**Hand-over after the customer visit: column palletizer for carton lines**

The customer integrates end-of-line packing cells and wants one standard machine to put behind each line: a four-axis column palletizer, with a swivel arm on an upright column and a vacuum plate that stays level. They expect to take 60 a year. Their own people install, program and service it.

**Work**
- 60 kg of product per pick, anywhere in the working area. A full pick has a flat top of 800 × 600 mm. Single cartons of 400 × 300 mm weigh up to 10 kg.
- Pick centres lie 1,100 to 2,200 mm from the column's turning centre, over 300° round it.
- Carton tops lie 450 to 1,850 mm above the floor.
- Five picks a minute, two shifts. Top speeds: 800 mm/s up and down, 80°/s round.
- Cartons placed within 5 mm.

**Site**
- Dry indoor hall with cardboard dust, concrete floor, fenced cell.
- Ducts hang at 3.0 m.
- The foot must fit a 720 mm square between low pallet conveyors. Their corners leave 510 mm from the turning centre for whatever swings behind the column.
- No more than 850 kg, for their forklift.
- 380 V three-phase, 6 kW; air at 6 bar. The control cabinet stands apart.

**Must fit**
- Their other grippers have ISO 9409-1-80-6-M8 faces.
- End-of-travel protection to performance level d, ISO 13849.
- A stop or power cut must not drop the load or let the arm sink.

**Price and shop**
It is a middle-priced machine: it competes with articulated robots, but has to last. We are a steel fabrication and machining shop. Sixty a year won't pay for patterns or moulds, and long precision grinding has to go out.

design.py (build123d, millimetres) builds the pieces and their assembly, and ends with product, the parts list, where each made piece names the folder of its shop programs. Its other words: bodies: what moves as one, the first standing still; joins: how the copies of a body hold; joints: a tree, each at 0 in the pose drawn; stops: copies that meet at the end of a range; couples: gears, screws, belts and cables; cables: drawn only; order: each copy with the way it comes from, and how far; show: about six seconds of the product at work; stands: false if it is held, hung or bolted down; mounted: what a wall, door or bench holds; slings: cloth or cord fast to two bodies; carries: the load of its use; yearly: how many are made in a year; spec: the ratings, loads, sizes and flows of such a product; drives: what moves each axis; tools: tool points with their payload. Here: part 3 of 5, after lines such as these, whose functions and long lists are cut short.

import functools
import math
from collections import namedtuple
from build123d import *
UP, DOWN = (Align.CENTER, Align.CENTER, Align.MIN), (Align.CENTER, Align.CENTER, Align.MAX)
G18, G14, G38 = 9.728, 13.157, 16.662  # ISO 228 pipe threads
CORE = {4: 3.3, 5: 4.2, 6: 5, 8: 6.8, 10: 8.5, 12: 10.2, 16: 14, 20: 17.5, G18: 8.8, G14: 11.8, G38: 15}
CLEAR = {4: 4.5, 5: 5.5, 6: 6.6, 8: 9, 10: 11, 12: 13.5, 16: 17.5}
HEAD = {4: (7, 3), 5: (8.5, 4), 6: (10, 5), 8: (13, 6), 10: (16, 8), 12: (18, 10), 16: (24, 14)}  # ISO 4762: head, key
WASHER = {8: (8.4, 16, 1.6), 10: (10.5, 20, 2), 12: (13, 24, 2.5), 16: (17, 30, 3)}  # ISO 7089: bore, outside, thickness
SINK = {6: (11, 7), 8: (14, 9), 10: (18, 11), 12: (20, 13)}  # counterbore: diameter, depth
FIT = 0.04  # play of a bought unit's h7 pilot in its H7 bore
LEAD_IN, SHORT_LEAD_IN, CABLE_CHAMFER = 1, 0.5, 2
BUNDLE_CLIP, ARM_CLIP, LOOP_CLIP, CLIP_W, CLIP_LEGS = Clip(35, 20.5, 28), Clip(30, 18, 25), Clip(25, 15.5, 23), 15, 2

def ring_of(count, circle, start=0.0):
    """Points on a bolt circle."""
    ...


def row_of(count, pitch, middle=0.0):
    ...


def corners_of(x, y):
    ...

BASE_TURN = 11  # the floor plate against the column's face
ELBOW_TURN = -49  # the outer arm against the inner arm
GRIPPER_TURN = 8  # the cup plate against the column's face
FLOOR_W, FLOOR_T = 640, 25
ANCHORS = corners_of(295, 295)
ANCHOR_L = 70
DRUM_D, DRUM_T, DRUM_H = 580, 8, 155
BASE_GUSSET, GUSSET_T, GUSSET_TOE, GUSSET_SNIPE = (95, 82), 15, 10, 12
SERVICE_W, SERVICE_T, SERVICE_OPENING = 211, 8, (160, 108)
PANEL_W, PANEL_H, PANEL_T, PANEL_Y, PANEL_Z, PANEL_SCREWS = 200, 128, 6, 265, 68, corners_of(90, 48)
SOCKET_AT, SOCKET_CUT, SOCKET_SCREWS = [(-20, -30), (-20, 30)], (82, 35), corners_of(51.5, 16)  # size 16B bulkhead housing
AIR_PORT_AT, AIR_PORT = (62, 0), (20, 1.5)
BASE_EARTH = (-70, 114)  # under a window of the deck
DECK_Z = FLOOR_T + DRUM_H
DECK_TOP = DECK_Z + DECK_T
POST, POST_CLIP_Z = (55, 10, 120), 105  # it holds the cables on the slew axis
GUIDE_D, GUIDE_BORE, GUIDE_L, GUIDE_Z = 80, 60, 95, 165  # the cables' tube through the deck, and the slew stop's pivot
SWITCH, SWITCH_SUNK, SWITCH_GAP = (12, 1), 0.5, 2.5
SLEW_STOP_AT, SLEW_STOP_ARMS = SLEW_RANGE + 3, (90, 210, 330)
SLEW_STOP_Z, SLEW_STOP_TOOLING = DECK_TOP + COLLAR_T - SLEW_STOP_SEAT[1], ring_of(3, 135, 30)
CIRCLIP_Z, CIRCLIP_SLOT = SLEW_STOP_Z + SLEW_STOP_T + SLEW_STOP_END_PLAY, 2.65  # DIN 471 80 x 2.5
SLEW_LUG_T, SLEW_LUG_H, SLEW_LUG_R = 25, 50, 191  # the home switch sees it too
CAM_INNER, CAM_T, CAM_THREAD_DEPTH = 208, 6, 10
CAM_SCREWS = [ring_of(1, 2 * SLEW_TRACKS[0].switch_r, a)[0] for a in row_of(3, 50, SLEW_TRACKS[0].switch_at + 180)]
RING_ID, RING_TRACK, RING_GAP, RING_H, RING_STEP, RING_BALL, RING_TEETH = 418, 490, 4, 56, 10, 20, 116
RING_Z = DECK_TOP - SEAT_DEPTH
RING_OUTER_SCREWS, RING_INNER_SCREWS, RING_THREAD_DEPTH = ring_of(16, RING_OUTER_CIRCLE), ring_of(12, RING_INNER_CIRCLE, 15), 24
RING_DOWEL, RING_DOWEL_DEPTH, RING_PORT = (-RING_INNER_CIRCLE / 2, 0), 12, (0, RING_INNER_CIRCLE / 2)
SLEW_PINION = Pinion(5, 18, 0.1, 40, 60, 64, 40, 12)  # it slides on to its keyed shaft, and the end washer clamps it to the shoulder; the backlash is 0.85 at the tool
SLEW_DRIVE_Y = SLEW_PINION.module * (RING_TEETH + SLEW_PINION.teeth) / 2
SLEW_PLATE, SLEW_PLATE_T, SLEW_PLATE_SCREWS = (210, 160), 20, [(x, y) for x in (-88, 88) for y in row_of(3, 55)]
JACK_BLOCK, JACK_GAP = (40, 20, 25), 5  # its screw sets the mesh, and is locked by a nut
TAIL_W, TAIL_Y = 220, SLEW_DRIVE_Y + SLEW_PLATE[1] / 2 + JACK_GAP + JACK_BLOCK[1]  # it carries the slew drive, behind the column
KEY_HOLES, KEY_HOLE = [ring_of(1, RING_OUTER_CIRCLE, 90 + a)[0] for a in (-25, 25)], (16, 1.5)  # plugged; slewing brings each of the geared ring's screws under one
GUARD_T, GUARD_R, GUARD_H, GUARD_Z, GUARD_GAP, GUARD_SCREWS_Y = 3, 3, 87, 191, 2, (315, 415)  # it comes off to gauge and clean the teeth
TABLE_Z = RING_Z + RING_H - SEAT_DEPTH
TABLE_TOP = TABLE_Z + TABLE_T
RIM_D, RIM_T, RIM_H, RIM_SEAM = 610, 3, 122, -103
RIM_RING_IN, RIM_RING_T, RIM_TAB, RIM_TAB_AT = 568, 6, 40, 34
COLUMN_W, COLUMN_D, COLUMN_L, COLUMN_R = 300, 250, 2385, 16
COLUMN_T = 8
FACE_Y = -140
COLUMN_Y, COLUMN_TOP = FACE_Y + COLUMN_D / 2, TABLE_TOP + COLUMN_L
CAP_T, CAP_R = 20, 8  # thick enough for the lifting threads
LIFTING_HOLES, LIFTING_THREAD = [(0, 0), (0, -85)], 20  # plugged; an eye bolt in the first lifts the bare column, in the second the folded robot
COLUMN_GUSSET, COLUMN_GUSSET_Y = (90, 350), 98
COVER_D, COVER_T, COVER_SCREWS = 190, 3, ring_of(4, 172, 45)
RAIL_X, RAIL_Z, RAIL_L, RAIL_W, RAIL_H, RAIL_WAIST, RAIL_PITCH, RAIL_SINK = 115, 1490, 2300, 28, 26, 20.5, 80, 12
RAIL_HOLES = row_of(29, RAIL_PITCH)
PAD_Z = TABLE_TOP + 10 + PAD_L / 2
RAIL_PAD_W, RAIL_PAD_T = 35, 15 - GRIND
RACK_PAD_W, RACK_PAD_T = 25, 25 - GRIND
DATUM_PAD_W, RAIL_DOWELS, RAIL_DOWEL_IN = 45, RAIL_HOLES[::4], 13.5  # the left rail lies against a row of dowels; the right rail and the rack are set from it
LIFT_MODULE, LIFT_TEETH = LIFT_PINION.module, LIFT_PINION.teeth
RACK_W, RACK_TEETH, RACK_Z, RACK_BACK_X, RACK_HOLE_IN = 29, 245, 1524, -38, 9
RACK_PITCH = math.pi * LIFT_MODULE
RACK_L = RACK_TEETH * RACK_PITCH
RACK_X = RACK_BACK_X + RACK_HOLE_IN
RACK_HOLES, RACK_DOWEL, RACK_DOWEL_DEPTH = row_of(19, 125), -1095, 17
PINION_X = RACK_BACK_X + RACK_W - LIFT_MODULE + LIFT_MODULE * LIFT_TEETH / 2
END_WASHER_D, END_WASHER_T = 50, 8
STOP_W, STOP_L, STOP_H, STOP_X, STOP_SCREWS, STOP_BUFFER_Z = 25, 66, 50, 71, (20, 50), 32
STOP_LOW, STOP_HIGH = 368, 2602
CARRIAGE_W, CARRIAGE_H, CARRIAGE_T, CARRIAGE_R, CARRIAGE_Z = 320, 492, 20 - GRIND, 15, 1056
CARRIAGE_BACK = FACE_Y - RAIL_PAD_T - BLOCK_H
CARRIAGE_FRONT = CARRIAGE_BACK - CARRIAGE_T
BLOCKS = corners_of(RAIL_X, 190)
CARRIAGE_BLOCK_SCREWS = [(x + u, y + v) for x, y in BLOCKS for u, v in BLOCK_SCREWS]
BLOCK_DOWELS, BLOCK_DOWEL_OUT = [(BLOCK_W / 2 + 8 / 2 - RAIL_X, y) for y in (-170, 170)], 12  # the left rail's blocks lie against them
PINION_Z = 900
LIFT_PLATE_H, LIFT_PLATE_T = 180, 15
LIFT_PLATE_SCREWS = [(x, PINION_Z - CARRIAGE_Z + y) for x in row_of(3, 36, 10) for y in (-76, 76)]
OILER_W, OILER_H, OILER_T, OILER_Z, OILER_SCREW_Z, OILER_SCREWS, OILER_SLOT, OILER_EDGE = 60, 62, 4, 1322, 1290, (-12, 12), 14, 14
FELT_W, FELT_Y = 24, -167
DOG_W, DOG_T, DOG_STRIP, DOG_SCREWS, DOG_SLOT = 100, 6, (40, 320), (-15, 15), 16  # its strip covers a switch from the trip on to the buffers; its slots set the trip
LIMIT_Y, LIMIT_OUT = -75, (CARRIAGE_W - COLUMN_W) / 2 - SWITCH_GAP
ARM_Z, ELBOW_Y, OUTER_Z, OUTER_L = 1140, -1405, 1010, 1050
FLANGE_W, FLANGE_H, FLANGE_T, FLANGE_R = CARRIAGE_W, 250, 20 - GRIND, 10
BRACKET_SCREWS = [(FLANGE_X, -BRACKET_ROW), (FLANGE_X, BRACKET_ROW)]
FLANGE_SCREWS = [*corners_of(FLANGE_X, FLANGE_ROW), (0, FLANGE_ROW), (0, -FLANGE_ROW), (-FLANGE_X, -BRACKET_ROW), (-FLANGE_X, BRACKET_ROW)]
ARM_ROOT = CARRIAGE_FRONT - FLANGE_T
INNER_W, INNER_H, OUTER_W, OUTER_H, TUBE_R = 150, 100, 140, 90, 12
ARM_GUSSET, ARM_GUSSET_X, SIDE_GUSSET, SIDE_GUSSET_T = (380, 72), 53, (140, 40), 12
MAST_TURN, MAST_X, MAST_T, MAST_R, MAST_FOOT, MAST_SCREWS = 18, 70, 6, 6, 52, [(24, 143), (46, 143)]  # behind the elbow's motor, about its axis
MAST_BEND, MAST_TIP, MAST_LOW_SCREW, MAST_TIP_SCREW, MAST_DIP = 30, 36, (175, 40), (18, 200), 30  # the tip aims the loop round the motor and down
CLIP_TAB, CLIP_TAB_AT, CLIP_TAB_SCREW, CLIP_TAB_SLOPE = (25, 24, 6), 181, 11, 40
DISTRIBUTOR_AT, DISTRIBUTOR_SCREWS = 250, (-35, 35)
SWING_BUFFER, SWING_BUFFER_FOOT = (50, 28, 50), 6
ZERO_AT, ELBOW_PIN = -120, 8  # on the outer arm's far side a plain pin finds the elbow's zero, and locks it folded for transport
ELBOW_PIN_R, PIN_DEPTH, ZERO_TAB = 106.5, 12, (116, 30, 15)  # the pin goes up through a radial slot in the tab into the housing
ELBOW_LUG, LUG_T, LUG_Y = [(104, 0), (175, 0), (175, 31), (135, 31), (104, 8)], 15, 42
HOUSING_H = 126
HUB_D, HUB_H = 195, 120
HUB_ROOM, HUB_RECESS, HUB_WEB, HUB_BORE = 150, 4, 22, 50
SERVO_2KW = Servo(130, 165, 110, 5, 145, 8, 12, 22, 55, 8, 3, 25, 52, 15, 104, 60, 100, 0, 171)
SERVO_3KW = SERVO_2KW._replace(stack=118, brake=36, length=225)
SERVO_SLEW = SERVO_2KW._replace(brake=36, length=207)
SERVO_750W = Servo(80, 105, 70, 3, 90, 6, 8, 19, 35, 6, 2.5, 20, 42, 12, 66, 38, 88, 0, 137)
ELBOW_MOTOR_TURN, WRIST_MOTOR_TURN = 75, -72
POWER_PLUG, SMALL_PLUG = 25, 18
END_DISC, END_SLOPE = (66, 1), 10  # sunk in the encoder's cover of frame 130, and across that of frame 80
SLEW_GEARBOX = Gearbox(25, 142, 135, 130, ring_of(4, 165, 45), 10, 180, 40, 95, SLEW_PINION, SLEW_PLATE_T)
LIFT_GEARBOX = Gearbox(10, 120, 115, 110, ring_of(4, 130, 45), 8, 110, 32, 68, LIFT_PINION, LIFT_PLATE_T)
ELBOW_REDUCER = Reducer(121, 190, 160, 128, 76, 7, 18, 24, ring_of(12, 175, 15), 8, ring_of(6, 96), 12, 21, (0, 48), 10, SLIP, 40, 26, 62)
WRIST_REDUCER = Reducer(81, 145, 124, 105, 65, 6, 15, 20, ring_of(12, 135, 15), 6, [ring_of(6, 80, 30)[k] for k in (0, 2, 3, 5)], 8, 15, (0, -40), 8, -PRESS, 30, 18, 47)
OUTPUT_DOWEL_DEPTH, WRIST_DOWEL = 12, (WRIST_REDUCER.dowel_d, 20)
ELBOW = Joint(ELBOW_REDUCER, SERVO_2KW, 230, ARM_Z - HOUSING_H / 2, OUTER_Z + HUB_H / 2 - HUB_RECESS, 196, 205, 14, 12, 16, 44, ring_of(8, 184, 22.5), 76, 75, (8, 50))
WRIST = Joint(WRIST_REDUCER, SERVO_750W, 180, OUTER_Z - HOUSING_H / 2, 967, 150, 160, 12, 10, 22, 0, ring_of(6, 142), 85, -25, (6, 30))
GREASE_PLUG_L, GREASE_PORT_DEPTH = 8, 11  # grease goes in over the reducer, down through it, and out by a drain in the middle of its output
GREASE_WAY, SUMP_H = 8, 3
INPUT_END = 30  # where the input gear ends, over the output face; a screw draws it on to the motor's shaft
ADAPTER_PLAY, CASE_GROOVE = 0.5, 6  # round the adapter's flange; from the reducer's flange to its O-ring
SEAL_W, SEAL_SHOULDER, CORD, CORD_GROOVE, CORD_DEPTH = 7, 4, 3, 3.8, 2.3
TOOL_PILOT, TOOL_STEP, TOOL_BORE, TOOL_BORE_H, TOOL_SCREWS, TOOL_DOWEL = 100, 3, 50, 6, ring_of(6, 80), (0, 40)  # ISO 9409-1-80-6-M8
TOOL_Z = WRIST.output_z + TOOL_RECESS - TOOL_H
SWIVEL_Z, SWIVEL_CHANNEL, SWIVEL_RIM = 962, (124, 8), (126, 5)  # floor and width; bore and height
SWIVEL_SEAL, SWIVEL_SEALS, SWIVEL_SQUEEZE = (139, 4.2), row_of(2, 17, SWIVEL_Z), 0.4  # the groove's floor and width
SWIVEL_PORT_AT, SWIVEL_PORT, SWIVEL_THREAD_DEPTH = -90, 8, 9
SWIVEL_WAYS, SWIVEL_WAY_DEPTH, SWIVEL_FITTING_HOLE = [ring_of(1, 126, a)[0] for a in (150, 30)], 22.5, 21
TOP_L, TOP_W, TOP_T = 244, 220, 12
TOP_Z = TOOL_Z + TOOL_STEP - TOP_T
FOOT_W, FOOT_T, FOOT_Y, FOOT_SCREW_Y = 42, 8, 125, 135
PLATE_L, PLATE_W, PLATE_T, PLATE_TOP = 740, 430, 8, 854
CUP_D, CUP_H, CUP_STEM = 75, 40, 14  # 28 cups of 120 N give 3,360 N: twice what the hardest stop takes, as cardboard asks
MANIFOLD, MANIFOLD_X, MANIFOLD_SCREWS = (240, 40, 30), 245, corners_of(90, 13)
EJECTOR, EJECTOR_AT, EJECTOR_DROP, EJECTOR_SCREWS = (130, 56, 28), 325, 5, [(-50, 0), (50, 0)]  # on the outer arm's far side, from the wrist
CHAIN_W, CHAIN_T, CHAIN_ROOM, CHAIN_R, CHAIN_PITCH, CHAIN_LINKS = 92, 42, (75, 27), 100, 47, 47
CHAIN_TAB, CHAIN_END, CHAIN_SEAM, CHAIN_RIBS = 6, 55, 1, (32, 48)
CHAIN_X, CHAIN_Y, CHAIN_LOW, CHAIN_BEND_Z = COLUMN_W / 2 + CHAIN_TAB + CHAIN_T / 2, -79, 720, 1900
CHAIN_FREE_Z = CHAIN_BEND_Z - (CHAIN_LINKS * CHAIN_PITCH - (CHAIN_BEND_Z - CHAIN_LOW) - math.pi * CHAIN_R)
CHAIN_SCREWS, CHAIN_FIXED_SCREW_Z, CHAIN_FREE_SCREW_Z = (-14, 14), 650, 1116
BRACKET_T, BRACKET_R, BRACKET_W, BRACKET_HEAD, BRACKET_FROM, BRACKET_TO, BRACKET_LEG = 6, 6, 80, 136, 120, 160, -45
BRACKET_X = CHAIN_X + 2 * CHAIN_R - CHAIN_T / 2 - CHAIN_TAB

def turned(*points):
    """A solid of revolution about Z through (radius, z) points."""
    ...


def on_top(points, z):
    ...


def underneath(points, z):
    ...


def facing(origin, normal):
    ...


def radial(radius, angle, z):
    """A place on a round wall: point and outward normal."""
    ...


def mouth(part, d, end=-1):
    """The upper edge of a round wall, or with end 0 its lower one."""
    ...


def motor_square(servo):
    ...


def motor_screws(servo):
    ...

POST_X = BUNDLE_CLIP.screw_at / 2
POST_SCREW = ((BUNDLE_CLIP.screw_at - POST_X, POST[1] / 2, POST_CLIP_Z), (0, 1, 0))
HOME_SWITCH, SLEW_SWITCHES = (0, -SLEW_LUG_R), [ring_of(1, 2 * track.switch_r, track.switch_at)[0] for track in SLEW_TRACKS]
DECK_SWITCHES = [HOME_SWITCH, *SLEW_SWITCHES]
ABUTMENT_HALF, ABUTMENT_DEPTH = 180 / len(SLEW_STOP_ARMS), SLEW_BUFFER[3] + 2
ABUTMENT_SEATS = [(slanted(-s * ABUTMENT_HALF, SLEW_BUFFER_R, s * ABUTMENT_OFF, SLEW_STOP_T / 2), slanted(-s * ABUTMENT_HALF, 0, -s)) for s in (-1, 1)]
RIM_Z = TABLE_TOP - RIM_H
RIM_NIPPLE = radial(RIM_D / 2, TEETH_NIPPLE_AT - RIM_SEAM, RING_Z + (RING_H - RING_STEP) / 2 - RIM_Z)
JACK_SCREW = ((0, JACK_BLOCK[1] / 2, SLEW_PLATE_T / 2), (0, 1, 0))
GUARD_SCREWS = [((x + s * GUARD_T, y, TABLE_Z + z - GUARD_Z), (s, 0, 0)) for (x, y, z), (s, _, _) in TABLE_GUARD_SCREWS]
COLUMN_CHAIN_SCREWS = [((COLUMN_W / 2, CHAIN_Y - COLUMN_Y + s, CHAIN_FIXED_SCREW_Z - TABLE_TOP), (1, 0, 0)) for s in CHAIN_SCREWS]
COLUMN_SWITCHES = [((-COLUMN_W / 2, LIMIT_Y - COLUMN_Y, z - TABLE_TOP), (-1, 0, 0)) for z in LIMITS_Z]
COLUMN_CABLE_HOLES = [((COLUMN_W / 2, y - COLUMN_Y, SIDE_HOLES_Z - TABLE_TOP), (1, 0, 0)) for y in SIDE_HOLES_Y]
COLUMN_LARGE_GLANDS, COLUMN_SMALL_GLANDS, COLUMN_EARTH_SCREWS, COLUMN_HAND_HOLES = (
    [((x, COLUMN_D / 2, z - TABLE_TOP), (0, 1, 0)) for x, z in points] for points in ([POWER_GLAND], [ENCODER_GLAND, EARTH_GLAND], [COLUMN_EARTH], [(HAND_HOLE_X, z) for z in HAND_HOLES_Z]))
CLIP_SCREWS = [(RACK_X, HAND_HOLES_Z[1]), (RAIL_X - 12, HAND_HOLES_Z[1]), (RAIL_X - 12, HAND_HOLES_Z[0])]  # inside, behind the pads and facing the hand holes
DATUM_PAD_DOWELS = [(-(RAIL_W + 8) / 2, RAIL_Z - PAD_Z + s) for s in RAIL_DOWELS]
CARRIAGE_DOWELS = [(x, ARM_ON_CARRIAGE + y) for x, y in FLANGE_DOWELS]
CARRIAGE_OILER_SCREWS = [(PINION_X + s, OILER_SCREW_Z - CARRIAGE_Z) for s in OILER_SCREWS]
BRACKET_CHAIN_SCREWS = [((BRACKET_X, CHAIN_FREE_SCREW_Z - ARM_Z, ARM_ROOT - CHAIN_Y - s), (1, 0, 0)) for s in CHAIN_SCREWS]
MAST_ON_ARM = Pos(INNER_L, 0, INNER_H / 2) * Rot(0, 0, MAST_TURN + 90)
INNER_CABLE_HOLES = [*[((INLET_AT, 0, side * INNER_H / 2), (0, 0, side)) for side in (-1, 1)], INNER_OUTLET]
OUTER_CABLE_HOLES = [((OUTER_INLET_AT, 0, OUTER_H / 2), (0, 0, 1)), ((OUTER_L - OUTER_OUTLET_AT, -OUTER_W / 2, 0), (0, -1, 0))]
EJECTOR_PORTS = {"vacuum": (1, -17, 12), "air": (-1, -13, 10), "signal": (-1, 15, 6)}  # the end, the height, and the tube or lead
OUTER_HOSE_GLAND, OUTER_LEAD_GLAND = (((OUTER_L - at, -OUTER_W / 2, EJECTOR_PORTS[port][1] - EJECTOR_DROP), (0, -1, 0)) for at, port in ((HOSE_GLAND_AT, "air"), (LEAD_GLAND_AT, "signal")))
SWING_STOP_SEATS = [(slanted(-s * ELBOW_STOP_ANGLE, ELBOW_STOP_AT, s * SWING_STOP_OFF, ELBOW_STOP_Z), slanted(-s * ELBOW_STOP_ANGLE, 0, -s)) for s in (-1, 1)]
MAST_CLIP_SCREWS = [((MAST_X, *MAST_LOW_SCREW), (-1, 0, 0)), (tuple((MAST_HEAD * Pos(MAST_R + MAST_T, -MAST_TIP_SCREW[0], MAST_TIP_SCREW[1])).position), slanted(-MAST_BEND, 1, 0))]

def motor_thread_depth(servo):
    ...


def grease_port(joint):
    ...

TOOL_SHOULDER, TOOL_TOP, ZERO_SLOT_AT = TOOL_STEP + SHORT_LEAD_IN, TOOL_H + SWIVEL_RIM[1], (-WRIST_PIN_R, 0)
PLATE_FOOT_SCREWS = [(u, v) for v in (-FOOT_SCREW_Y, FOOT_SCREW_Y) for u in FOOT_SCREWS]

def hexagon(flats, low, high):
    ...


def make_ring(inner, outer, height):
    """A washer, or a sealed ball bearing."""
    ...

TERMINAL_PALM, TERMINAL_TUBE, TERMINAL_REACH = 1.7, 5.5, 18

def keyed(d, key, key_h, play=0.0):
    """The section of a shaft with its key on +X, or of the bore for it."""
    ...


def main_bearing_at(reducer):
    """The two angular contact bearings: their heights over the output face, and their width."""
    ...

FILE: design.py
def make_reducer_case(reducer):
    r, top, (lower, upper), width = reducer, reducer.length - reducer.case, *main_bearing_at(reducer)
    spigot, flange_top, bore, race = (r.spigot - FIT) / 2, r.flange + r.flange_t, r.output / 2 + 0.1, r.spigot / 2 - 5
    groove = flange_top + CASE_GROOVE
    with BuildPart() as part:
        add(turned((bore, r.case), (spigot, r.case), (spigot, r.flange), (r.od / 2, r.flange), (r.od / 2, flange_top), (spigot, flange_top), (spigot, groove), (spigot - CORD_DEPTH, groove),
                   (spigot - CORD_DEPTH, groove + CORD_GROOVE), (spigot, groove + CORD_GROOVE), (spigot, top - 1), (spigot - 1, top), (bore, top), (bore, upper + width), (race, upper + width),
                   (race, upper), (race - 2, upper), (race - 2, lower + width), (race, lower + width), (race, lower), (bore, lower)))
        with on_top(r.screws, flange_top):
            Hole(CLEAR[r.screw] / 2)
    return part.part


def make_main_bearing(reducer):
    return make_ring(reducer.output + 0.02, reducer.spigot - 10, main_bearing_at(reducer)[1])


def make_reducer_output(reducer):
    """The carrier with the two cycloid discs between its bearings."""
    r, (lower, upper), width = reducer, *main_bearing_at(reducer)
    face, disc, middle, sump = (r.output - FIT) / 2, r.spigot / 2 - 7.2, (lower + width + upper) / 2, r.shank + GREASE_WAY
    with BuildPart() as part:
        add(turned((0, 0), (face - 0.5, 0), (face, 0.5), (face, lower + width + 0.05), (disc, lower + width + 0.05), (disc, middle - 1), (face, middle - 1), (face, middle + 1), (disc, middle + 1),
                   (disc, upper - 0.05), (face, upper - 0.05), (face, r.length), (r.shank / 2 + 0.1, r.length), (r.shank / 2 + 0.1, INPUT_END), (sump, INPUT_END),
                   (sump, INPUT_END - SUMP_H), (0, INPUT_END - SUMP_H)))
        with on_top(ring_of(3, 2 * r.shank), r.length):  # the grease's way past the crankshafts and through the discs
            Hole(GREASE_WAY / 2, r.length - INPUT_END + 1)
        with underneath([(0, 0)], 0):  # drain
            Hole(CORE[G18] / 2, INPUT_END)
            Hole(G18 / 2, GREASE_PORT_DEPTH)
        with underneath(r.out_screws, 0):
            Hole(r.out_screw / 2, r.out_depth)
        with underneath([r.dowel], 0):
            Hole((r.dowel_d + r.dowel_play) / 2, OUTPUT_DOWEL_DEPTH + 1)
    return part.part


def motor_height(joint):
    """Of the motor's face over the floor."""
    return joint.z + HOUSING_H - joint.recess + joint.adapter_t + joint.block_h


def draw_seat(joint):
    """Of the head of the screw that draws the input gear against the shaft's end, over the output face."""
    screw, length = joint.draw
    return motor_height(joint) - joint.output_z - joint.servo.shaft_l - length + 2 * screw


def make_input_gear(joint):
    r, servo, face, screw = joint.reducer, joint.servo, motor_height(joint) - joint.output_z, joint.draw[0]
    top, low = face - servo.pilot_h - 2, joint.z + HOUSING_H - joint.recess - joint.spigot_h - 8 - joint.output_z
    with BuildPart() as part:
        add(turned((0, INPUT_END), (r.shank / 2 - 1, INPUT_END), (r.shank / 2, INPUT_END + 1), (r.shank / 2, low), (r.hub / 2 - 1, low), (r.hub / 2, low + 3), (r.hub / 2, top), (0, top)))
        extrude(Plane.XY.offset(face) * keyed(servo.shaft, servo.key, servo.key_h, 0.02), -servo.shaft_l, mode=Mode.SUBTRACT)
        with underneath([(0, 0)], INPUT_END):
            CounterBoreHole(CLEAR[screw] / 2, SINK[screw][0] / 2, draw_seat(joint) - INPUT_END)
    return part.part


# ================================================================ bought: servo motors, the flange's face at z = 0 and the shaft down
def servo_levels(servo):
    """Front bearing, stator, rear bearing, brake and encoder, each from its lower face."""
    rear = servo.stack + 4
    return 2, servo.bearing_w + 5, rear, rear + servo.bearing_w + 4, rear + servo.bearing_w + 4 + servo.brake


def servo_sockets(servo):
    """Power and encoder socket: thread, tip from the axis, height."""
    if servo.frame == SERVO_750W.frame:
        return (POWER_PLUG, 55, servo.length - 48), (SMALL_PLUG, 55, servo.length - 14)
    return (POWER_PLUG, 80, servo.stack + servo.brake + 12), (SMALL_PLUG, 58, servo.length - 14)


def make_servo_housing(servo):
    s, (front, stator, rear, brake, encoder) = servo, servo_levels(servo)
    large, pilot = s.frame > SERVO_750W.frame, (s.pilot - FIT) / 2
    with BuildPart() as part:
        extrude(motor_square(s), s.flange)
        Cylinder(pilot, s.pilot_h, align=DOWN)
        chamfer(mouth(part, 2 * pilot, 0), SHORT_LEAD_IN)
        with BuildSketch(Plane.XY.offset(s.flange)):  # the body, fluted at the corners for the screws
            RectangleRounded(s.frame - 6 * large, s.frame - 6 * large, 0.16 * s.frame if large else 3)
            with PolarLocations(s.circle / 2 + 10, 4, 45):
                SlotCenterToCenter(20, HEAD[s.screw][0] + 4, mode=Mode.SUBTRACT)
            if large:
                with PolarLocations(s.frame / 2 - 3, 4), GridLocations(1, 56, 1, 2):
                    Circle(4, mode=Mode.SUBTRACT)
        extrude(amount=(s.stack if large else s.length) - s.flange)
        if large:  # end shield and encoder cover
            add(turned((0, s.stack), (61, s.stack), (61, s.length - 44), (48, s.length - 44), (48, s.length - 30), (43, s.length - 30), (43, s.length - 2), (41, s.length), (0, s.length)))
            with Locations((0, 0, s.length)):
                Hole(END_DISC[0] / 2, END_DISC[1])
        else:
            with BuildSketch(Plane.XY.offset(s.length)):  # encoder cover
                RectangleRounded(s.frame + 3, s.frame + 3, 8)
                with PolarLocations(s.circle / 2 + 10, 4, 45):
                    SlotCenterToCenter(20, HEAD[s.screw][0] + 2, mode=Mode.SUBTRACT)
            extrude(amount=-22)
            with BuildSketch(Plane.YZ):  # its edge slopes on one side
                with Locations(((s.frame + 3) / 2, s.length)):
                    Rectangle(END_SLOPE, END_SLOPE, rotation=45)
            extrude(amount=s.frame, both=True, mode=Mode.SUBTRACT)
        for d, tip, z in servo_sockets(s):
            with Locations(facing((tip, 0, z), (1, 0, 0))):
                Cylinder(d / 2, 24, align=DOWN)
        j, b, w, room = s.journal / 2 + 0.1, s.bearing / 2, s.bearing_w, s.frame / 4
        brake_room = [(48, brake), (48, encoder - 4), (j, encoder - 4), (j, encoder)] if s.brake else []
        add(turned((0, -s.pilot_h), (j, -s.pilot_h), (j, front), (b, front), (b, front + w), (b - 3, front + w), (b - 3, stator), (s.stator / 2, stator), (s.stator / 2, s.stack - 2), (b - 3, s.stack - 2),
                   (b - 3, rear), (b, rear), (b, rear + w), (j, rear + w), (j, brake), *brake_room, (room, encoder), (room, s.length - 4), (0, s.length - 4)), mode=Mode.SUBTRACT)
        with on_top(motor_screws(s), s.flange):
            Hole(CLEAR[s.screw] / 2, s.flange)
    return part.part


def make_servo_stator(servo):
    """Laminations, with the end windings above and below."""
    s, low, high = servo, servo_levels(servo)[1], servo.stack - 2
    bore, outer = s.rotor / 2 + 0.6, s.stator / 2
    return turned((bore + 3, low), (outer - 3, low), (outer - 3, low + 9), (outer, low + 9), (outer, high - 9), (outer - 3, high - 9), (outer - 3, high), (bore + 3, high),
                  (bore + 3, high - 9), (bore, high - 9), (bore, low + 9), (bore + 3, low + 9))


def make_servo_rotor(servo):
    s, (front, stator, rear, brake, encoder) = servo, servo_levels(servo)
    shaft, j, seat, magnets = (s.shaft - 0.01) / 2, s.journal / 2 - 0.02, s.journal / 2 + 2.5, s.rotor / 2
    with BuildPart() as part:
        add(turned((0, -s.shaft_l), (shaft - 1, -s.shaft_l), (shaft, 1 - s.shaft_l), (shaft, -s.pilot_h), (j, -s.pilot_h), (j, front + s.bearing_w + 0.05), (seat, front + s.bearing_w + 0.05),
                   (seat, stator + 9), (magnets, stator + 9), (magnets, s.stack - 11), (seat, s.stack - 11), (seat, rear - 0.05), (j, rear - 0.05), (j, encoder - 1), (5, encoder - 1), (5, encoder + 14), (0, encoder + 14)))
        extrude(Plane.XY.offset(3 - s.shaft_l) * keyed(s.shaft, s.key, s.key_h, -0.01), s.shaft_l - s.pilot_h - 8)
        with underneath([(0, 0)], -s.shaft_l):  # DIN 332 centre, tapped
            Hole(s.screw / 2, motor_thread_depth(s))
        if s.brake:  # the brake's disc
            with Locations((0, 0, brake + 5)):
                Cylinder(40, 5, align=UP)
    return part.part


def make_servo_bearing(servo):
    return make_ring(servo.journal, servo.bearing, servo.bearing_w)

def make_servo_brake(servo):
    """Magnet body, armature and end plate, round the disc."""
    bore, top = servo.journal / 2 + 3, servo.brake - 4
    return turned((bore, 0), (48, 0), (48, top), (bore, top), (bore, 10.2), (42, 10.2), (42, 4.8), (bore, 4.8))


def make_servo_encoder(servo):
    outer = servo.frame / 4
    return turned((5.05, 0), (outer, 0), (outer, 4), (outer - 3, 4), (outer - 3, 18), (outer - 1, 18), (outer - 1, 20), (0, 20), (0, 15), (5.05, 15))


PLUG_NUT, PLUG_KNEE, PLUG_TAIL, PLUG_STRAIGHT = 12, 22, 36, 70


def make_plug(d, angled):
    """The socket's tip is z = 0; an angled plug's cable leaves toward +X."""
    with BuildPart() as part:
        reach = PLUG_KNEE if angled else PLUG_STRAIGHT - 16
        add(turned((d / 2, -PLUG_NUT), (d / 2 + 3.5, -PLUG_NUT), (d / 2 + 3.5, 6), (d / 2 - 1, 6), (d / 2 - 1, reach), (0, reach), (0, 0), (d / 2, 0)))
        with Locations(facing((0, 0, PLUG_KNEE), (1, 0, 0)) if angled else Location((0, 0, PLUG_STRAIGHT - PLUG_TAIL))):
            add(turned((0, -d / 2), (d / 2 - 2, -d / 2), (d / 2, 2 - d / 2), (d / 2, PLUG_TAIL - 14), (d / 2 + 1, PLUG_TAIL - 14), (d / 2 + 1, PLUG_TAIL - 4), (d / 2 - 3, PLUG_TAIL), (0, PLUG_TAIL)))
    return part.part


# ================================================================ bought: supply, sensors and air
def make_connector():
    with BuildPart() as part:
        with BuildSketch():
            RectangleRounded(114, 44, 4)
            with Locations(*SOCKET_SCREWS):
                Circle(CLEAR[4] / 2, mode=Mode.SUBTRACT)
        extrude(amount=4)
        with BuildSketch():
            RectangleRounded(92, 42, 5)
        extrude(amount=29)
        Box(SOCKET_CUT[0] - 6, SOCKET_CUT[1] - 2, PANEL_T + 8, align=DOWN)  # the insert with its terminals
        with Locations((0, 0, 29)):
            Box(78, 34, 14, align=DOWN, mode=Mode.SUBTRACT)
        with GridLocations(62, 46, 2, 2), Locations((0, 0, 18)):  # studs for the locking levers
            Box(6, 4, 6)
    return part.part


def make_air_port():
    with BuildPart() as part:
        add(hexagon(24, 0, 7))
        Cylinder(9, 20, align=UP)
        Cylinder(AIR_PORT[0] / 2, 22, align=DOWN)
        Hole(5.1)
    return part.part


SWITCH_L = 55


def make_proximity_switch():
    """The sensing face is z = 0."""
    return turned((0, -SWITCH_L), (4, -SWITCH_L), (4, 5 - SWITCH_L), (SWITCH[0] / 2, 5 - SWITCH_L), (SWITCH[0] / 2, 0), (0, 0))


DISTRIBUTOR, DISTRIBUTOR_OUTLETS = (84, 24, 19), row_of(5, 12)


def make_oil_distributor():
    with BuildPart() as part:
        Box(*DISTRIBUTOR, align=UP)
        with Locations(*[facing((s, DISTRIBUTOR[1] / 2, DISTRIBUTOR[2] / 2), (0, 1, 0)) for s in DISTRIBUTOR_OUTLETS]):
            Cylinder(4.5, 14, align=UP)
        with Locations(facing((0, -DISTRIBUTOR[1] / 2, DISTRIBUTOR[2] / 2), (0, -1, 0))):  # nipple for the oil gun
            Cylinder(4, 12, align=UP)
        with on_top([(s, 0) for s in DISTRIBUTOR_SCREWS], DISTRIBUTOR[2]):
            Hole(CLEAR[5] / 2)
    return part.part


def make_cup():
    """A bellows cup of one and a half folds; z = 0 is the plate's underside."""
    top, r = -CUP_STEM, CUP_D / 2
    outside = [(17, top), (18.5, top - 10), (20, top - 14), (28, top - 19), (28, top - 22), (22, top - 28), (r, top - CUP_H + 2), (r, top - CUP_H)]
    return turned((6, top), (6, top - 9), *[(x - 3.5, z) for x, z in outside[1:]], *reversed(outside))


CUP_THREAD = PLATE_T + 7


def make_cup_stem():
    with BuildPart() as part:
        add(hexagon(14, -6, 0))
        add(turned((0, -CUP_STEM - 8), (6, -CUP_STEM - 8), (6, -CUP_STEM), (8, -CUP_STEM), (8, 2 - CUP_STEM), (5.5, 2 - CUP_STEM), (5.5, 0), (G18 / 2, 0), (G18 / 2, CUP_THREAD), (0, CUP_THREAD)))
        Hole(2.25)
    return part.part


CUP_FITTING_H, FITTING_H, FEED_FITTING_H = 24, 19, 24


def make_cup_fitting():
    """A push-in fitting with a female thread: it is also the stem's nut."""
    with BuildPart() as part:
        add(hexagon(14, 0, 9))
        add(turned((0, 9), (5.9, 9), (5.9, CUP_FITTING_H - 3), (5, CUP_FITTING_H - 2.5), (5, CUP_FITTING_H), (0, CUP_FITTING_H)))
        Hole(3.1)
        Cylinder(G18 / 2, 8.5, align=UP, mode=Mode.SUBTRACT)
    return part.part


def make_push_in_fitting(thread, tube, flats, height, length):
    with BuildPart() as part:
        add(hexagon(flats, 0, 5))
        add(turned((0, -length), (thread / 2, -length), (thread / 2, 0), (flats / 2 - 0.5, 0), (flats / 2 - 0.5, height - 3), (tube / 2 + 2, height - 2.5), (tube / 2 + 2, height), (0, height)))
        Hole(0.375 * tube)
        with Locations((0, 0, height)):
            Hole(tube / 2 + 0.1, height - 2)
    return part.part


VACUUM_TUBE, ELBOW_FITTING_H, ELBOW_FITTING_L, ELBOW_FITTING_OUT = EJECTOR_PORTS["vacuum"][2], 17.5, 30, 0.5


def make_push_in_elbow():
    """Its body swivels on the stud; the tube leaves toward +X."""
    mouth_at = facing((ELBOW_FITTING_L, 0, ELBOW_FITTING_H), (1, 0, 0))
    with BuildPart() as part:
        add(hexagon(16, 0, 5.5))
        add(turned((0, -7), (G14 / 2, -7), (G14 / 2, 0), (7.5, 0), (7.5, ELBOW_FITTING_H), (0, ELBOW_FITTING_H)))
        with Locations(mouth_at):
            Cylinder(10.5, ELBOW_FITTING_L + 9, align=DOWN)
            Hole(VACUUM_TUBE / 2 + 0.1, 20)
            Hole(4.5, ELBOW_FITTING_L + 5)
        with Locations((0, 0, ELBOW_FITTING_H)):
            Cylinder(4.2, 2 * ELBOW_FITTING_H, align=DOWN, mode=Mode.SUBTRACT)
    return part.part


def make_screw_plug(thread, collar, key, length):
    with BuildPart() as part:
        add(turned((0, -length), (thread / 2, -length), (thread / 2, 0), (collar / 2, 0), (collar / 2, 3), (0, 3)))
        add(hexagon(key, -2, 3), mode=Mode.SUBTRACT)
    return part.part


EJECTOR_PORT_L = 10


def make_ejector():
    """It lies on its side, z = 0, with +Y up."""
    length, height, thickness = EJECTOR
    with BuildPart() as part:
        Box(*EJECTOR, align=UP)
        with Locations(facing((-20, height / 2, thickness / 2), (0, 1, 0))):  # silencer
            Cylinder(11, 12, align=UP)
        with Locations((30, height / 2, thickness / 2)):  # vacuum switch
            Box(30, 16, 20)
        for side, y, d in EJECTOR_PORTS.values():
            with Locations(facing((side * length / 2, y, thickness / 2), (side, 0, 0))):
                Cylinder(d / 2 + 3, EJECTOR_PORT_L, align=UP)
                with Locations((0, 0, EJECTOR_PORT_L)):
                    Hole(d / 2 + 0.1, EJECTOR_PORT_L)
        with on_top(EJECTOR_SCREWS, thickness):
            Hole(CLEAR[5] / 2)
    return part.part


def chain_pins():
    """Each pin's place in x and z, with the way that the chain runs there."""
    rise, pins = CHAIN_BEND_Z - CHAIN_LOW, []
    for s in (k * CHAIN_PITCH for k in range(CHAIN_LINKS + 1)):
        turn = min(max((s - rise) / CHAIN_R, 0), math.pi)
        z = CHAIN_LOW + min(s, rise) + CHAIN_R * math.sin(turn) - max(s - rise - math.pi * CHAIN_R, 0)
        pins.append((CHAIN_X + CHAIN_R * (1 - math.cos(turn)), z, turn))
    return pins


def make_cable_chain():
    """Drawn where it hangs, about the middle of its width."""
    pins = chain_pins()
    spine = [(CHAIN_X, CHAIN_LOW - CHAIN_END, 0), *pins, (CHAIN_X + 2 * CHAIN_R, CHAIN_FREE_Z - CHAIN_END, math.pi)]
    band = lambda t: [(x + side * t / 2 * math.cos(a), z - side * t / 2 * math.sin(a)) for side in (1, -1) for x, z, a in spine[::side]]
    at_pins = [Location((x, z), -math.degrees(a)) for x, z, a in pins]
    with BuildPart() as part:
        with BuildSketch(Plane.XZ):
            Polygon(*band(CHAIN_T), align=None)
        extrude(amount=CHAIN_W / 2, both=True)
        with BuildSketch(Plane.XZ):  # the room for the cables, open between the cross bars
            Polygon(*band(CHAIN_ROOM[1]), align=None)
            with Locations(*at_pins):
                Rectangle(CHAIN_T + 4, CHAIN_PITCH / 2)
        extrude(amount=CHAIN_ROOM[0] / 2, both=True, mode=Mode.SUBTRACT)
        for side in (1, -1):
            with BuildSketch(Plane.XZ.offset(side * CHAIN_W / 2)):  # the pins' heads
                with Locations(*at_pins):
                    Circle(7.5)
                    with Locations((0, CHAIN_T / 2)):  # and the seams between the links
                        Rectangle(CHAIN_T + 4, CHAIN_SEAM)
            extrude(amount=4, both=True, mode=Mode.SUBTRACT)
        with Locations(*[(x, 0, z - s) for x, z in ((CHAIN_X, CHAIN_LOW), (CHAIN_X + 2 * CHAIN_R, CHAIN_FREE_Z)) for s in CHAIN_RIBS]), GridLocations(1, CHAIN_W, 1, 2):
            Box(CHAIN_T, 4, 4)  # ribs on the end links
        for x, z in ((COLUMN_W / 2, CHAIN_FIXED_SCREW_Z), (BRACKET_X, CHAIN_FREE_SCREW_Z)):  # end brackets
            with Locations((x, 0, z - 10)):
                Box(CHAIN_TAB, 48, 48, align=(Align.MIN, Align.CENTER, Align.MIN))
            with Locations(*[facing((x + CHAIN_TAB, s, z), (1, 0, 0)) for s in CHAIN_SCREWS]):
                Hole(CLEAR[5] / 2, CHAIN_TAB)
    return part.part


# ================================================================ where each copy stands, and on which body
PLACES = {}
X, Y, Z = Vector(1, 0, 0), Vector(0, 1, 0), Vector(0, 0, 1)
FLIP = Rot(180, 0, 0)


def place(name, body, *locations):
    PLACES.setdefault(name, []).extend((body, location) for location in locations)


def frame(origin, x_dir, z_dir):
    return Plane(origin, x_dir=x_dir, z_dir=z_dir).location


def front(y, x=0, z=0):
    """A face that looks the way the column's does: x to the right, y up."""
    return frame((x, y, z), X, -Y)


def above(location, points, z):
    return [location * Pos(x, y, z) for x, y in points]


def below(location, points, z):
    return [p * FLIP for p in above(location, points, z)]


def place_on_washers(name, body, thread, seats):
    place(f"{name} washer", body, *seats)
    place(f"{name} screw", body, *[seat * Pos(0, 0, WASHER[thread][2]) for seat in seats])


def place_earth(body, seat):
    """On a spot that is masked from the paint. Returns the lug's place."""
    place("Earth lug", body, seat)
    place("Earth screw", body, seat * Pos(0, 0, TERMINAL_PALM))
    return seat


def place_clip(name, clip, body, *seats):
    """seats: under each one's screw."""
    place(name, body, *[seat * Pos(-clip.screw_at, 0) for seat in seats])
    place("Clip screw", body, *[seat * Pos(0, 0, CLIP_LEGS) for seat in seats])


def point(location, x=0, y=0, z=0):
    return (location * Pos(x, y, z)).position


# Base
BASE = Rot(0, 0, BASE_TURN)
PANEL = BASE * frame((0, PANEL_Y, FLOOR_T + PANEL_Z), -X, Y)
RING = BASE * Pos(0, 0, RING_Z)
POST_FOOT = BASE * Pos(POST_X, -BUNDLE_CLIP.height - POST[1] / 2, FLOOR_T)
ABUTMENTS = [BASE * Pos(0, 0, DECK_TOP) * Rot(0, 0, arm + ABUTMENT_HALF) for arm in SLEW_STOP_ARMS]
place("Floor plate", "base", BASE)
place("Drum", "base", BASE * Pos(0, 0, FLOOR_T) * Rot(0, 0, 90))
place("Service frame", "base", PANEL * Pos(0, 0, -SERVICE_T))
place("Connector plate", "base", PANEL)
place("Panel screw", "base", *above(PANEL, PANEL_SCREWS, PANEL_T))
place("Base gusset", "base", *[BASE * Rot(0, 0, 45 + 90 * k) * front(GUSSET_T / 2, DRUM_D / 2, FLOOR_T) for k in range(4)])
place("Deck", "base", BASE * Pos(0, 0, DECK_Z))
place("Anchor stud", "base", *above(BASE, ANCHORS, ANCHOR_L))
place("Anchor washer", "base", *above(BASE, ANCHORS, FLOOR_T))
place("Anchor nut", "base", *above(BASE, ANCHORS, FLOOR_T + WASHER[16][2]))
place("Power connector", "base", *above(PANEL, SOCKET_AT[:1], PANEL_T))
place("Signal connector", "base", *above(PANEL, SOCKET_AT[1:], PANEL_T))
place("Connector screw", "base", *[p for socket in above(PANEL, SOCKET_AT, PANEL_T) for p in above(socket, SOCKET_SCREWS, 4)])
place("Air port", "base", *above(PANEL, [AIR_PORT_AT], PANEL_T))
place("Cable post", "base", POST_FOOT)
place_clip("Bundle clip", BUNDLE_CLIP, "base", POST_FOOT * frame(POST_SCREW[0], X, Y))
place("Cable guide", "base", BASE * Pos(0, 0, GUIDE_Z))
place("Stop circlip", "base", BASE * Pos(0, 0, CIRCLIP_Z))
place("Proximity switch", "base", *above(BASE, [HOME_SWITCH], DECK_TOP - SWITCH_SUNK))
place("Safety proximity switch", "base", *above(BASE, SLEW_SWITCHES, DECK_TOP - SWITCH_SUNK))
place("Switch nut", "base", *below(BASE, DECK_SWITCHES, DECK_Z))
place("Geared ring", "base", RING)
place("Geared ring screw", "base", *above(RING, RING_OUTER_SCREWS, RING_H - RING_STEP - SINK[10][1]))
place("Abutment", "base", *ABUTMENTS)
place("Slew buffer", "base", *[abutment * facing(*p) for abutment in ABUTMENTS for p in ABUTMENT_SEATS])
place("Slew stop", "slew stop", BASE * Pos(0, 0, SLEW_STOP_Z))
BASE_LUG = place_earth("base", BASE * Pos(*BASE_EARTH, FLOOR_T) * Rot(0, 0, 90))

# Column
COLUMN = Pos(0, COLUMN_Y, TABLE_TOP)
RAIL_SEAT, RACK_SEAT = FACE_Y - RAIL_PAD_T, FACE_Y - RACK_PAD_T
RAILS = [front(RAIL_SEAT, x, RAIL_Z) for x in (-RAIL_X, RAIL_X)]
RACK = front(RACK_SEAT, RACK_X, RACK_Z)
RIM = Pos(0, 0, RIM_Z) * Rot(0, 0, RIM_SEAM)
CAP = Pos(0, COLUMN_Y, COLUMN_TOP)
CAM = Pos(0, 0, RING_Z + RING_STEP - CAM_T)
place("Inner ring", "column", Pos(0, 0, RING_Z))
place("Slew cam", "column", CAM)
place("Cam screw", "column", *below(CAM, CAM_SCREWS, 0))
place("Grease nipple", "column", Pos(*RING_PORT, RING_Z + RING_H), RIM * facing(*RIM_NIPPLE))
place("Turntable", "column", Pos(0, 0, TABLE_Z))
place("Turntable dowel", "column", Pos(*RING_DOWEL, RING_Z + RING_H - RING_DOWEL_DEPTH))
place("Turntable screw", "column", *above(Pos(), RING_INNER_SCREWS, TABLE_TOP - SINK[12][1]))
place("Key hole plug", "column", *above(Pos(), KEY_HOLES, TABLE_TOP))
place("Rim ring", "column", Pos(0, 0, TABLE_TOP - RIM_RING_T))
place("Rim band", "column", RIM)
place("Pinion guard", "column", Pos(0, 0, GUARD_Z))
place("Guard screw", "column", *[Pos(0, 0, GUARD_Z) * facing(*p) for p in GUARD_SCREWS])
place("Slew lug", "column", Pos(0, -SLEW_LUG_R, TABLE_Z) * Rot(0, 0, 180))
place("Column", "column", COLUMN)
place("Column cap", "column", CAP)
place("Lifting plug", "column", *above(CAP, LIFTING_HOLES, CAP_T))
COVERS = [COLUMN * frame(at, X, normal) for at, normal in COLUMN_HAND_HOLES]
place("Column cover", "column", *COVERS)
place("Cover screw", "column", *[p for cover in COVERS for p in above(cover, COVER_SCREWS, COVER_T)])
place_clip("Bundle clip", BUNDLE_CLIP, "column", *[frame((x, FACE_Y + COLUMN_T, z), X, Y) for x, z in CLIP_SCREWS])
place("Column gusset", "column", *[COLUMN * Rot(0, 0, a) * front(y + GUSSET_T / 2, COLUMN_W / 2) for a in (0, 180) for y in (-COLUMN_GUSSET_Y, COLUMN_GUSSET_Y)])
DATUM = front(FACE_Y, -RAIL_X, PAD_Z)
place("Datum pad", "column", DATUM)
place("Rail dowel", "column", *above(DATUM, DATUM_PAD_DOWELS, RAIL_PAD_T - RAIL_DOWEL_IN))
place("Rail pad", "column", front(FACE_Y, RAIL_X, PAD_Z))
place("Rack pad", "column", front(FACE_Y, RACK_X, PAD_Z))
place("Column grommet", "column", *[COLUMN * facing(*p) for p in COLUMN_CABLE_HOLES])
place("Large gland", "column", *[COLUMN * facing(*p) for p in COLUMN_LARGE_GLANDS])
place("Small gland", "column", *[COLUMN * facing(*p) for p in COLUMN_SMALL_GLANDS])
COLUMN_LUG = place_earth("column", COLUMN * frame(COLUMN_EARTH_SCREWS[0][0], -Z, Y))
place("Rail", "column", *RAILS)
place("Rail screw", "column", *[p for rail in RAILS for p in above(rail, [(0, s) for s in RAIL_HOLES], RAIL_H - RAIL_SINK)])
place("Rack", "column", RACK)
place("Rack screw", "column", *above(RACK, [(0, s) for s in RACK_HOLES], RACK_W - SINK[8][1]))
place("Rack dowel", "column", RACK * Pos(0, RACK_DOWEL, -RACK_DOWEL_DEPTH))
LIMITS = [COLUMN * facing(*p) for p in COLUMN_SWITCHES]
place("Safety proximity switch", "column", *[p * Pos(0, 0, LIMIT_OUT) for p in LIMITS])
place("Switch nut", "column", *LIMITS)
place("Cable chain", "column", Pos(0, CHAIN_Y, 0))
place("Chain screw", "column", *[COLUMN * facing(*p) * Pos(0, 0, CHAIN_TAB) for p in COLUMN_CHAIN_SCREWS])


def place_stop_blocks(body, seats):
    place("Stop block", body, *seats)
    place("Stop screw", body, *[p for seat in seats for p in above(seat, [(0, s) for s in STOP_SCREWS], STOP_H - SINK[8][1])])


COLUMN_STOPS = [front(FACE_Y, x, z) * Rot(0, 0, a) for z, a in ((STOP_LOW, 180), (STOP_HIGH, 0)) for x in (-STOP_X, STOP_X)]
place_stop_blocks("column", COLUMN_STOPS)
place("Lift buffer", "column", *[p * facing((0, 0, STOP_BUFFER_Z), -Y) for p in COLUMN_STOPS])


def place_servo(name, servo, body, rotor, face, plugs):
    """plugs: each one's name, and how it is turned on its socket (0 points it at the shaft's end). Returns the plugs' places."""
    first, stator, rear, brake, encoder = servo_levels(servo)
    for part, heights in (("housing", [0]), ("stator", [0]), ("bearing", [first, rear]), ("brake", [brake] * bool(servo.brake)), ("encoder", [encoder])):
        place(f"{name} {part}", body, *[face * Pos(0, 0, z) for z in heights])
    place(f"{name} rotor", rotor, face)
    place(f"{name} screw", body, *above(face, motor_screws(servo), servo.flange))
    seats = [face * frame((tip, 0, z), -Z, X) * Rot(0, 0, turn) for (d, tip, z), (plug, turn) in zip(servo_sockets(servo), plugs)]
    for seat, (plug, turn) in zip(seats, plugs):
        place(plug, body, seat)
    return seats


def place_gearbox(name, box, body, face, tooth):
    """tooth: the angle of the pinion's first tooth."""
    axis, end = name.lower(), face * Rot(0, 0, tooth) * Pos(0, 0, -box.shaft_l - 1)
    place(f"{name} gearbox case", body, face)
    place(f"{name} gearbox input", f"{axis} rotor", face)
    place(f"{name} gearbox output", f"{axis} pinion", face * Rot(0, 0, tooth))
    place(f"{name} gearbox screw", body, *below(face, box.screws, SINK[box.screw][1] - box.plate_t))
    place(f"{name} pinion", f"{axis} pinion", end)
    place("End washer", f"{axis} pinion", end * FLIP)
    place("Pinion screw", f"{axis} pinion", end * FLIP * Pos(0, 0, END_WASHER_T))


SLEW_RATIO = RING_TEETH / SLEW_PINION.teeth
SLEW_SEAT = Pos(0, SLEW_DRIVE_Y, TABLE_TOP)
SLEW_FACE = SLEW_SEAT * Pos(0, 0, SLEW_PLATE_T) * Rot(0, 0, 180)
JACK = Pos(0, TAIL_Y - JACK_BLOCK[1] / 2, TABLE_TOP)
JACK_SCREW_L = 35
place("Slew drive plate", "column", SLEW_SEAT)
place_on_washers("Slew plate", "column", 12, above(SLEW_SEAT, SLEW_PLATE_SCREWS, SLEW_PLATE_T))
place("Jack block", "column", JACK)
place("Jack nut", "column", JACK * facing(*JACK_SCREW))
place("Jack screw", "column", JACK * facing(*JACK_SCREW) * Pos(0, 0, JACK_SCREW_L - JACK_BLOCK[1] - JACK_GAP))
place_gearbox("Slew", SLEW_GEARBOX, "column", SLEW_FACE, 90 + 180 / SLEW_PINION.teeth - SLEW_RATIO * (BASE_TURN - 90))
SLEW_PLUGS = place_servo("Slew motor", SERVO_SLEW, "column", "slew rotor", SLEW_FACE * Pos(0, 0, SLEW_GEARBOX.length), (("Angled power plug", 0), ("Angled small plug", 180)))

# Carriage and inner arm
CARRIAGE = front(CARRIAGE_BACK, 0, CARRIAGE_Z)
FLANGE = front(CARRIAGE_FRONT, 0, ARM_Z)
BRACKET = front(ARM_ROOT, 0, ARM_Z)
INNER = frame((0, ARM_ROOT, ARM_Z), -Y, Z)
OILER = front(CARRIAGE_FRONT, PINION_X, OILER_Z)
DOG = frame((-CARRIAGE_W / 2, CARRIAGE_BACK - CARRIAGE_T / 2, ARM_Z), Y, -X)
GUIDE_BLOCKS = [front(RAIL_SEAT, x, CARRIAGE_Z + y) * Rot(0, 0, 180 * (y < 0)) for x, y in BLOCKS]
LIFT_FACE = front(CARRIAGE_FRONT - LIFT_PLATE_T, PINION_X, PINION_Z)
DEGREES_A_MM = 360 / (LIFT_TEETH * RACK_PITCH)


def rack_mesh(z):
    """The first tooth's angle on a pinion at this height."""
    return 180 + (z - RACK_Z + RACK_L / 2) * DEGREES_A_MM


place("Guide block", "carriage", *GUIDE_BLOCKS)
place("Carriage plate", "carriage", CARRIAGE)
place("Block screw", "carriage", *above(CARRIAGE, CARRIAGE_BLOCK_SCREWS, CARRIAGE_T - SINK[8][1]))
place("Block dowel", "carriage", *above(CARRIAGE, BLOCK_DOWELS, -BLOCK_DOWEL_OUT))
place_stop_blocks("carriage", [CARRIAGE * Pos(x, y) * FLIP * Rot(0, 0, 180 * (y < 0)) for x, y in corners_of(STOP_X, CARRIAGE_H / 2)])
place("Switch dog", "carriage", DOG)
place("Dog screw", "carriage", *above(DOG, [(0, s) for s in DOG_SCREWS], DOG_T))
place("Lift drive plate", "carriage", CARRIAGE * Pos(0, 0, CARRIAGE_T))
place_on_washers("Lift plate", "carriage", 10, above(CARRIAGE, LIFT_PLATE_SCREWS, CARRIAGE_T + LIFT_PLATE_T))
place_gearbox("Lift", LIFT_GEARBOX, "carriage", LIFT_FACE, rack_mesh(PINION_Z))
LIFT_PLUGS = place_servo("Lift motor", SERVO_3KW, "carriage", "lift rotor", LIFT_FACE * Pos(0, 0, LIFT_GEARBOX.length), (("Straight power plug", 0), ("Straight small plug", 0)))
place("Oiler bracket", "carriage", OILER)
place("Oiler screw", "carriage", *above(CARRIAGE, CARRIAGE_OILER_SCREWS, CARRIAGE_T + OILER_T))
place("Oiler axle", "carriage", OILER)
place("Oiler nut", "carriage", OILER * Pos(0, 0, OILER_T))
place("Felt pinion", "felt pinion", front(FELT_Y, PINION_X, OILER_Z) * Rot(0, 0, rack_mesh(OILER_Z)))
place("Arm dowel", "carriage", *above(CARRIAGE, CARRIAGE_DOWELS, 2))
place("Arm flange", "carriage", FLANGE)
place_on_washers("Arm", "carriage", 16, above(FLANGE, FLANGE_SCREWS, FLANGE_T))
place("Inner arm tube", "carriage", INNER)
place("Arm gusset", "carriage", *[INNER * Rot(a, 0, 0) * front(y + GUSSET_T / 2, 0, INNER_H / 2) for a in (0, 180) for y in (-ARM_GUSSET_X, ARM_GUSSET_X)])
place("Side gusset", "carriage", *[INNER * Rot(a, 0, 0) * Pos(0, INNER_W / 2, -SIDE_GUSSET_T / 2) for a in (0, 180)])
place("Chain bracket", "carriage", BRACKET)
place_on_washers("Bracket", "carriage", 16, above(BRACKET, BRACKET_SCREWS, BRACKET_T))
place("Chain screw", "carriage", *[BRACKET * facing(*p) * Pos(0, 0, CHAIN_TAB) for p in BRACKET_CHAIN_SCREWS])
place("Column grommet", "carriage", *[INNER * facing(*p) for p in INNER_CABLE_HOLES])  # this wall is as thick as the column's
MAST = INNER * MAST_ON_ARM
LOW_CLIP, TIP_CLIP = MAST * frame(MAST_CLIP_SCREWS[0][0], -Y, -X), MAST * frame(MAST_CLIP_SCREWS[1][0], -Z, MAST_CLIP_SCREWS[1][1]) * Rot(0, 0, MAST_DIP)
place("Cable mast", "carriage", MAST)
place("Mast screw", "carriage", *above(MAST, MAST_SCREWS, MAST_T))
place_clip("Arm clip", ARM_CLIP, "carriage", LOW_CLIP)
place_clip("Loop clip", LOOP_CLIP, "carriage", TIP_CLIP)
OIL = INNER * front(-INNER_W / 2, DISTRIBUTOR_AT)
place("Oil distributor", "carriage", OIL)
place("Distributor screw", "carriage", *above(OIL, [(s, 0) for s in DISTRIBUTOR_SCREWS], DISTRIBUTOR[2]))
WEDGE = frame((0, ELBOW_Y, ARM_Z - INNER_H / 2), Y, -Z)
SWING_BUFFERS = [WEDGE * frame(at, Z.cross(Vector(normal)), normal) for at, normal in SWING_STOP_SEATS]
place("Swing stop", "carriage", WEDGE)
place("Swing buffer", "carriage", *SWING_BUFFERS)
place("Buffer screw", "carriage", *[seat * Pos(0, 0, SWING_BUFFER_FOOT) for seat in SWING_BUFFERS])

def place_joint(name, joint, body, link, axis, turn, output):
    """axis: on the floor, turned as the body is; turn: the housing's and the motor's against it; output: on the floor, turned as the next link is. Returns the motor's face."""
    r, seat = joint.reducer, joint.z + HOUSING_H - joint.recess
    case, top, (heights, width) = axis * Pos(0, 0, joint.output_z), axis * Rot(0, 0, turn) * Pos(0, 0, seat), main_bearing_at(joint.reducer)
    shell = axis * Rot(0, 0, turn) * Pos(0, 0, joint.z)
    place(f"{name} housing", body, shell)
    place("Grease plug", body, shell * facing(*grease_port(joint)) * Pos(0, 0, -0.5))
    case *= Rot(0, 0, turn)
    place(f"{name} reducer case", body, case)
    place(f"{name} reducer bearing", body, *[case * Pos(0, 0, z) for z in heights])
    place(f"{name} reducer output", link, output * Pos(0, 0, joint.output_z))
    place("Drain plug", link, output * Pos(0, 0, joint.output_z) * FLIP)
    place(f"{name} input gear", f"{name.lower()} rotor", case)
    place(f"{name} draw screw", f"{name.lower()} rotor", case * Pos(0, 0, draw_seat(joint)) * FLIP)
    place(f"{name} reducer screw", body, *below(case, r.screws, r.flange))
    place(f"{name} O ring", body, case * Pos(0, 0, r.flange + r.flange_t + CASE_GROOVE + CORD_GROOVE / 2), top * Pos(0, 0, -joint.spigot_h / 2))
    place(f"{name} adapter", body, top)
    place(f"{name} shaft seal", body, top * Pos(0, 0, LEAD_IN - joint.spigot_h))
    place(f"{name} adapter screw", body, *above(top, joint.screws, joint.adapter_t - SINK[r.screw][1]))
    return top * Pos(0, 0, joint.adapter_t + joint.block_h)


ELBOW_AXIS = Pos(0, ELBOW_Y, 0)
OUTER = ELBOW_AXIS * Rot(0, 0, ELBOW_TURN - 90)
WRIST_AXIS = OUTER * Pos(OUTER_L, 0, 0)
GRIPPER = Pos(WRIST_AXIS.position) * Rot(0, 0, GRIPPER_TURN)
ELBOW_FACE = place_joint("Elbow", ELBOW, "carriage", "outer arm", ELBOW_AXIS, ELBOW_MOTOR_TURN, OUTER)
ELBOW_PLUGS = place_servo("Swing motor", SERVO_2KW, "carriage", "elbow rotor", ELBOW_FACE, (("Angled power plug", 0), ("Angled small plug", 180)))

# Outer arm
OUTER_TUBE = OUTER * Pos(0, 0, OUTER_Z)
TAB = OUTER_TUBE * frame((CLIP_TAB_AT, -LOOP_CLIP.height - CLIP_TAB[2], OUTER_H / 2), -X, Y)
TAB_CLIP = TAB * Pos(0, CLIP_TAB_SCREW, CLIP_TAB[2]) * Rot(0, 0, CLIP_TAB_SLOPE - 90)
VACUUM = OUTER_TUBE * front(-OUTER_W / 2, OUTER_L - EJECTOR_AT, -EJECTOR_DROP)
SWIVEL_INLET = WRIST_AXIS * frame(radial(WRIST.d / 2 + ELBOW_FITTING_OUT, SWIVEL_PORT_AT, SWIVEL_Z)[0], -X, -Y)
place("Elbow hub", "outer arm", OUTER_TUBE * Pos(0, 0, -HUB_H / 2))
place("Hub screw", "outer arm", *below(OUTER, ELBOW_REDUCER.out_screws, ELBOW.output_z - HUB_WEB))
place("Hub dowel", "outer arm", *above(OUTER, [ELBOW_REDUCER.dowel], ELBOW.output_z - 20))
place("Outer arm tube", "outer arm", OUTER_TUBE)
place("Elbow lug", "outer arm", *[OUTER_TUBE * front(y + LUG_T / 2, 0, OUTER_H / 2) for y in (-LUG_Y, LUG_Y)])
place("Zero tab", "outer arm", OUTER_TUBE * Rot(0, 0, ZERO_AT) * Pos(0, 0, HUB_H / 2 - LEAD_IN - ZERO_TAB[2]))
place("Arm grommet", "outer arm", *[OUTER_TUBE * facing(*p) for p in OUTER_CABLE_HOLES])
place("Large gland", "outer arm", OUTER_TUBE * facing(*OUTER_HOSE_GLAND))
place("Small gland", "outer arm", OUTER_TUBE * facing(*OUTER_LEAD_GLAND))
place("Clip tab", "outer arm", TAB)
place_clip("Loop clip", LOOP_CLIP, "outer arm", TAB_CLIP)
place("Ejector", "outer arm", VACUUM)
place("Ejector screw", "outer arm", *above(VACUUM, EJECTOR_SCREWS, EJECTOR[2]))
place("Vacuum elbow", "outer arm", SWIVEL_INLET)
WRIST_FACE = place_joint("Wrist", WRIST, "outer arm", "gripper", WRIST_AXIS, WRIST_MOTOR_TURN, GRIPPER)
WRIST_PLUGS = place_servo("Wrist motor", SERVO_750W, "outer arm", "wrist rotor", WRIST_FACE, (("Angled power plug", -90), ("Angled small plug", -90)))

# Gripper
PLATE_Z = PLATE_TOP - PLATE_T
MANIFOLDS = above(GRIPPER, [(-MANIFOLD_X, 0), (MANIFOLD_X, 0)], PLATE_TOP)
SWIVEL_OUTLETS = below(GRIPPER, SWIVEL_WAYS, TOOL_Z + TOOL_SHOULDER)
place("Tool flange", "gripper", GRIPPER * Pos(0, 0, TOOL_Z))
place("Tool flange screw", "gripper", *below(GRIPPER, WRIST_REDUCER.out_screws, TOOL_Z + SINK[8][1]))
place("Tool dowel", "gripper", *above(GRIPPER, [TOOL_DOWEL], TOOL_Z - 8))
place("Wrist dowel", "gripper", *above(GRIPPER, [WRIST_REDUCER.dowel], WRIST.output_z + OUTPUT_DOWEL_DEPTH - WRIST_DOWEL[1]))
place("Gripper top", "gripper", GRIPPER * Pos(0, 0, TOP_Z))
place("Gripper screw", "gripper", *below(GRIPPER, TOOL_SCREWS, TOP_Z))
place("Swivel seal", "gripper", *[GRIPPER * Pos(0, 0, z - math.floor(SWIVEL_SEAL[1]) / 2) for z in SWIVEL_SEALS])
place("Swivel fitting", "gripper", *SWIVEL_OUTLETS)
place("Gripper rib", "gripper", *[GRIPPER * Rot(0, 0, a) * front(-TOP_W / 2, 0, PLATE_TOP + FOOT_T) for a in (0, 180)])
place("Gripper foot", "gripper", *[GRIPPER * Rot(0, 0, a) * Pos(0, FOOT_Y, PLATE_TOP) for a in (180, 0)])
place("Cup plate", "gripper", GRIPPER * Pos(0, 0, PLATE_Z))
place("Foot screw", "gripper", *above(GRIPPER, PLATE_FOOT_SCREWS, PLATE_TOP + FOOT_T))
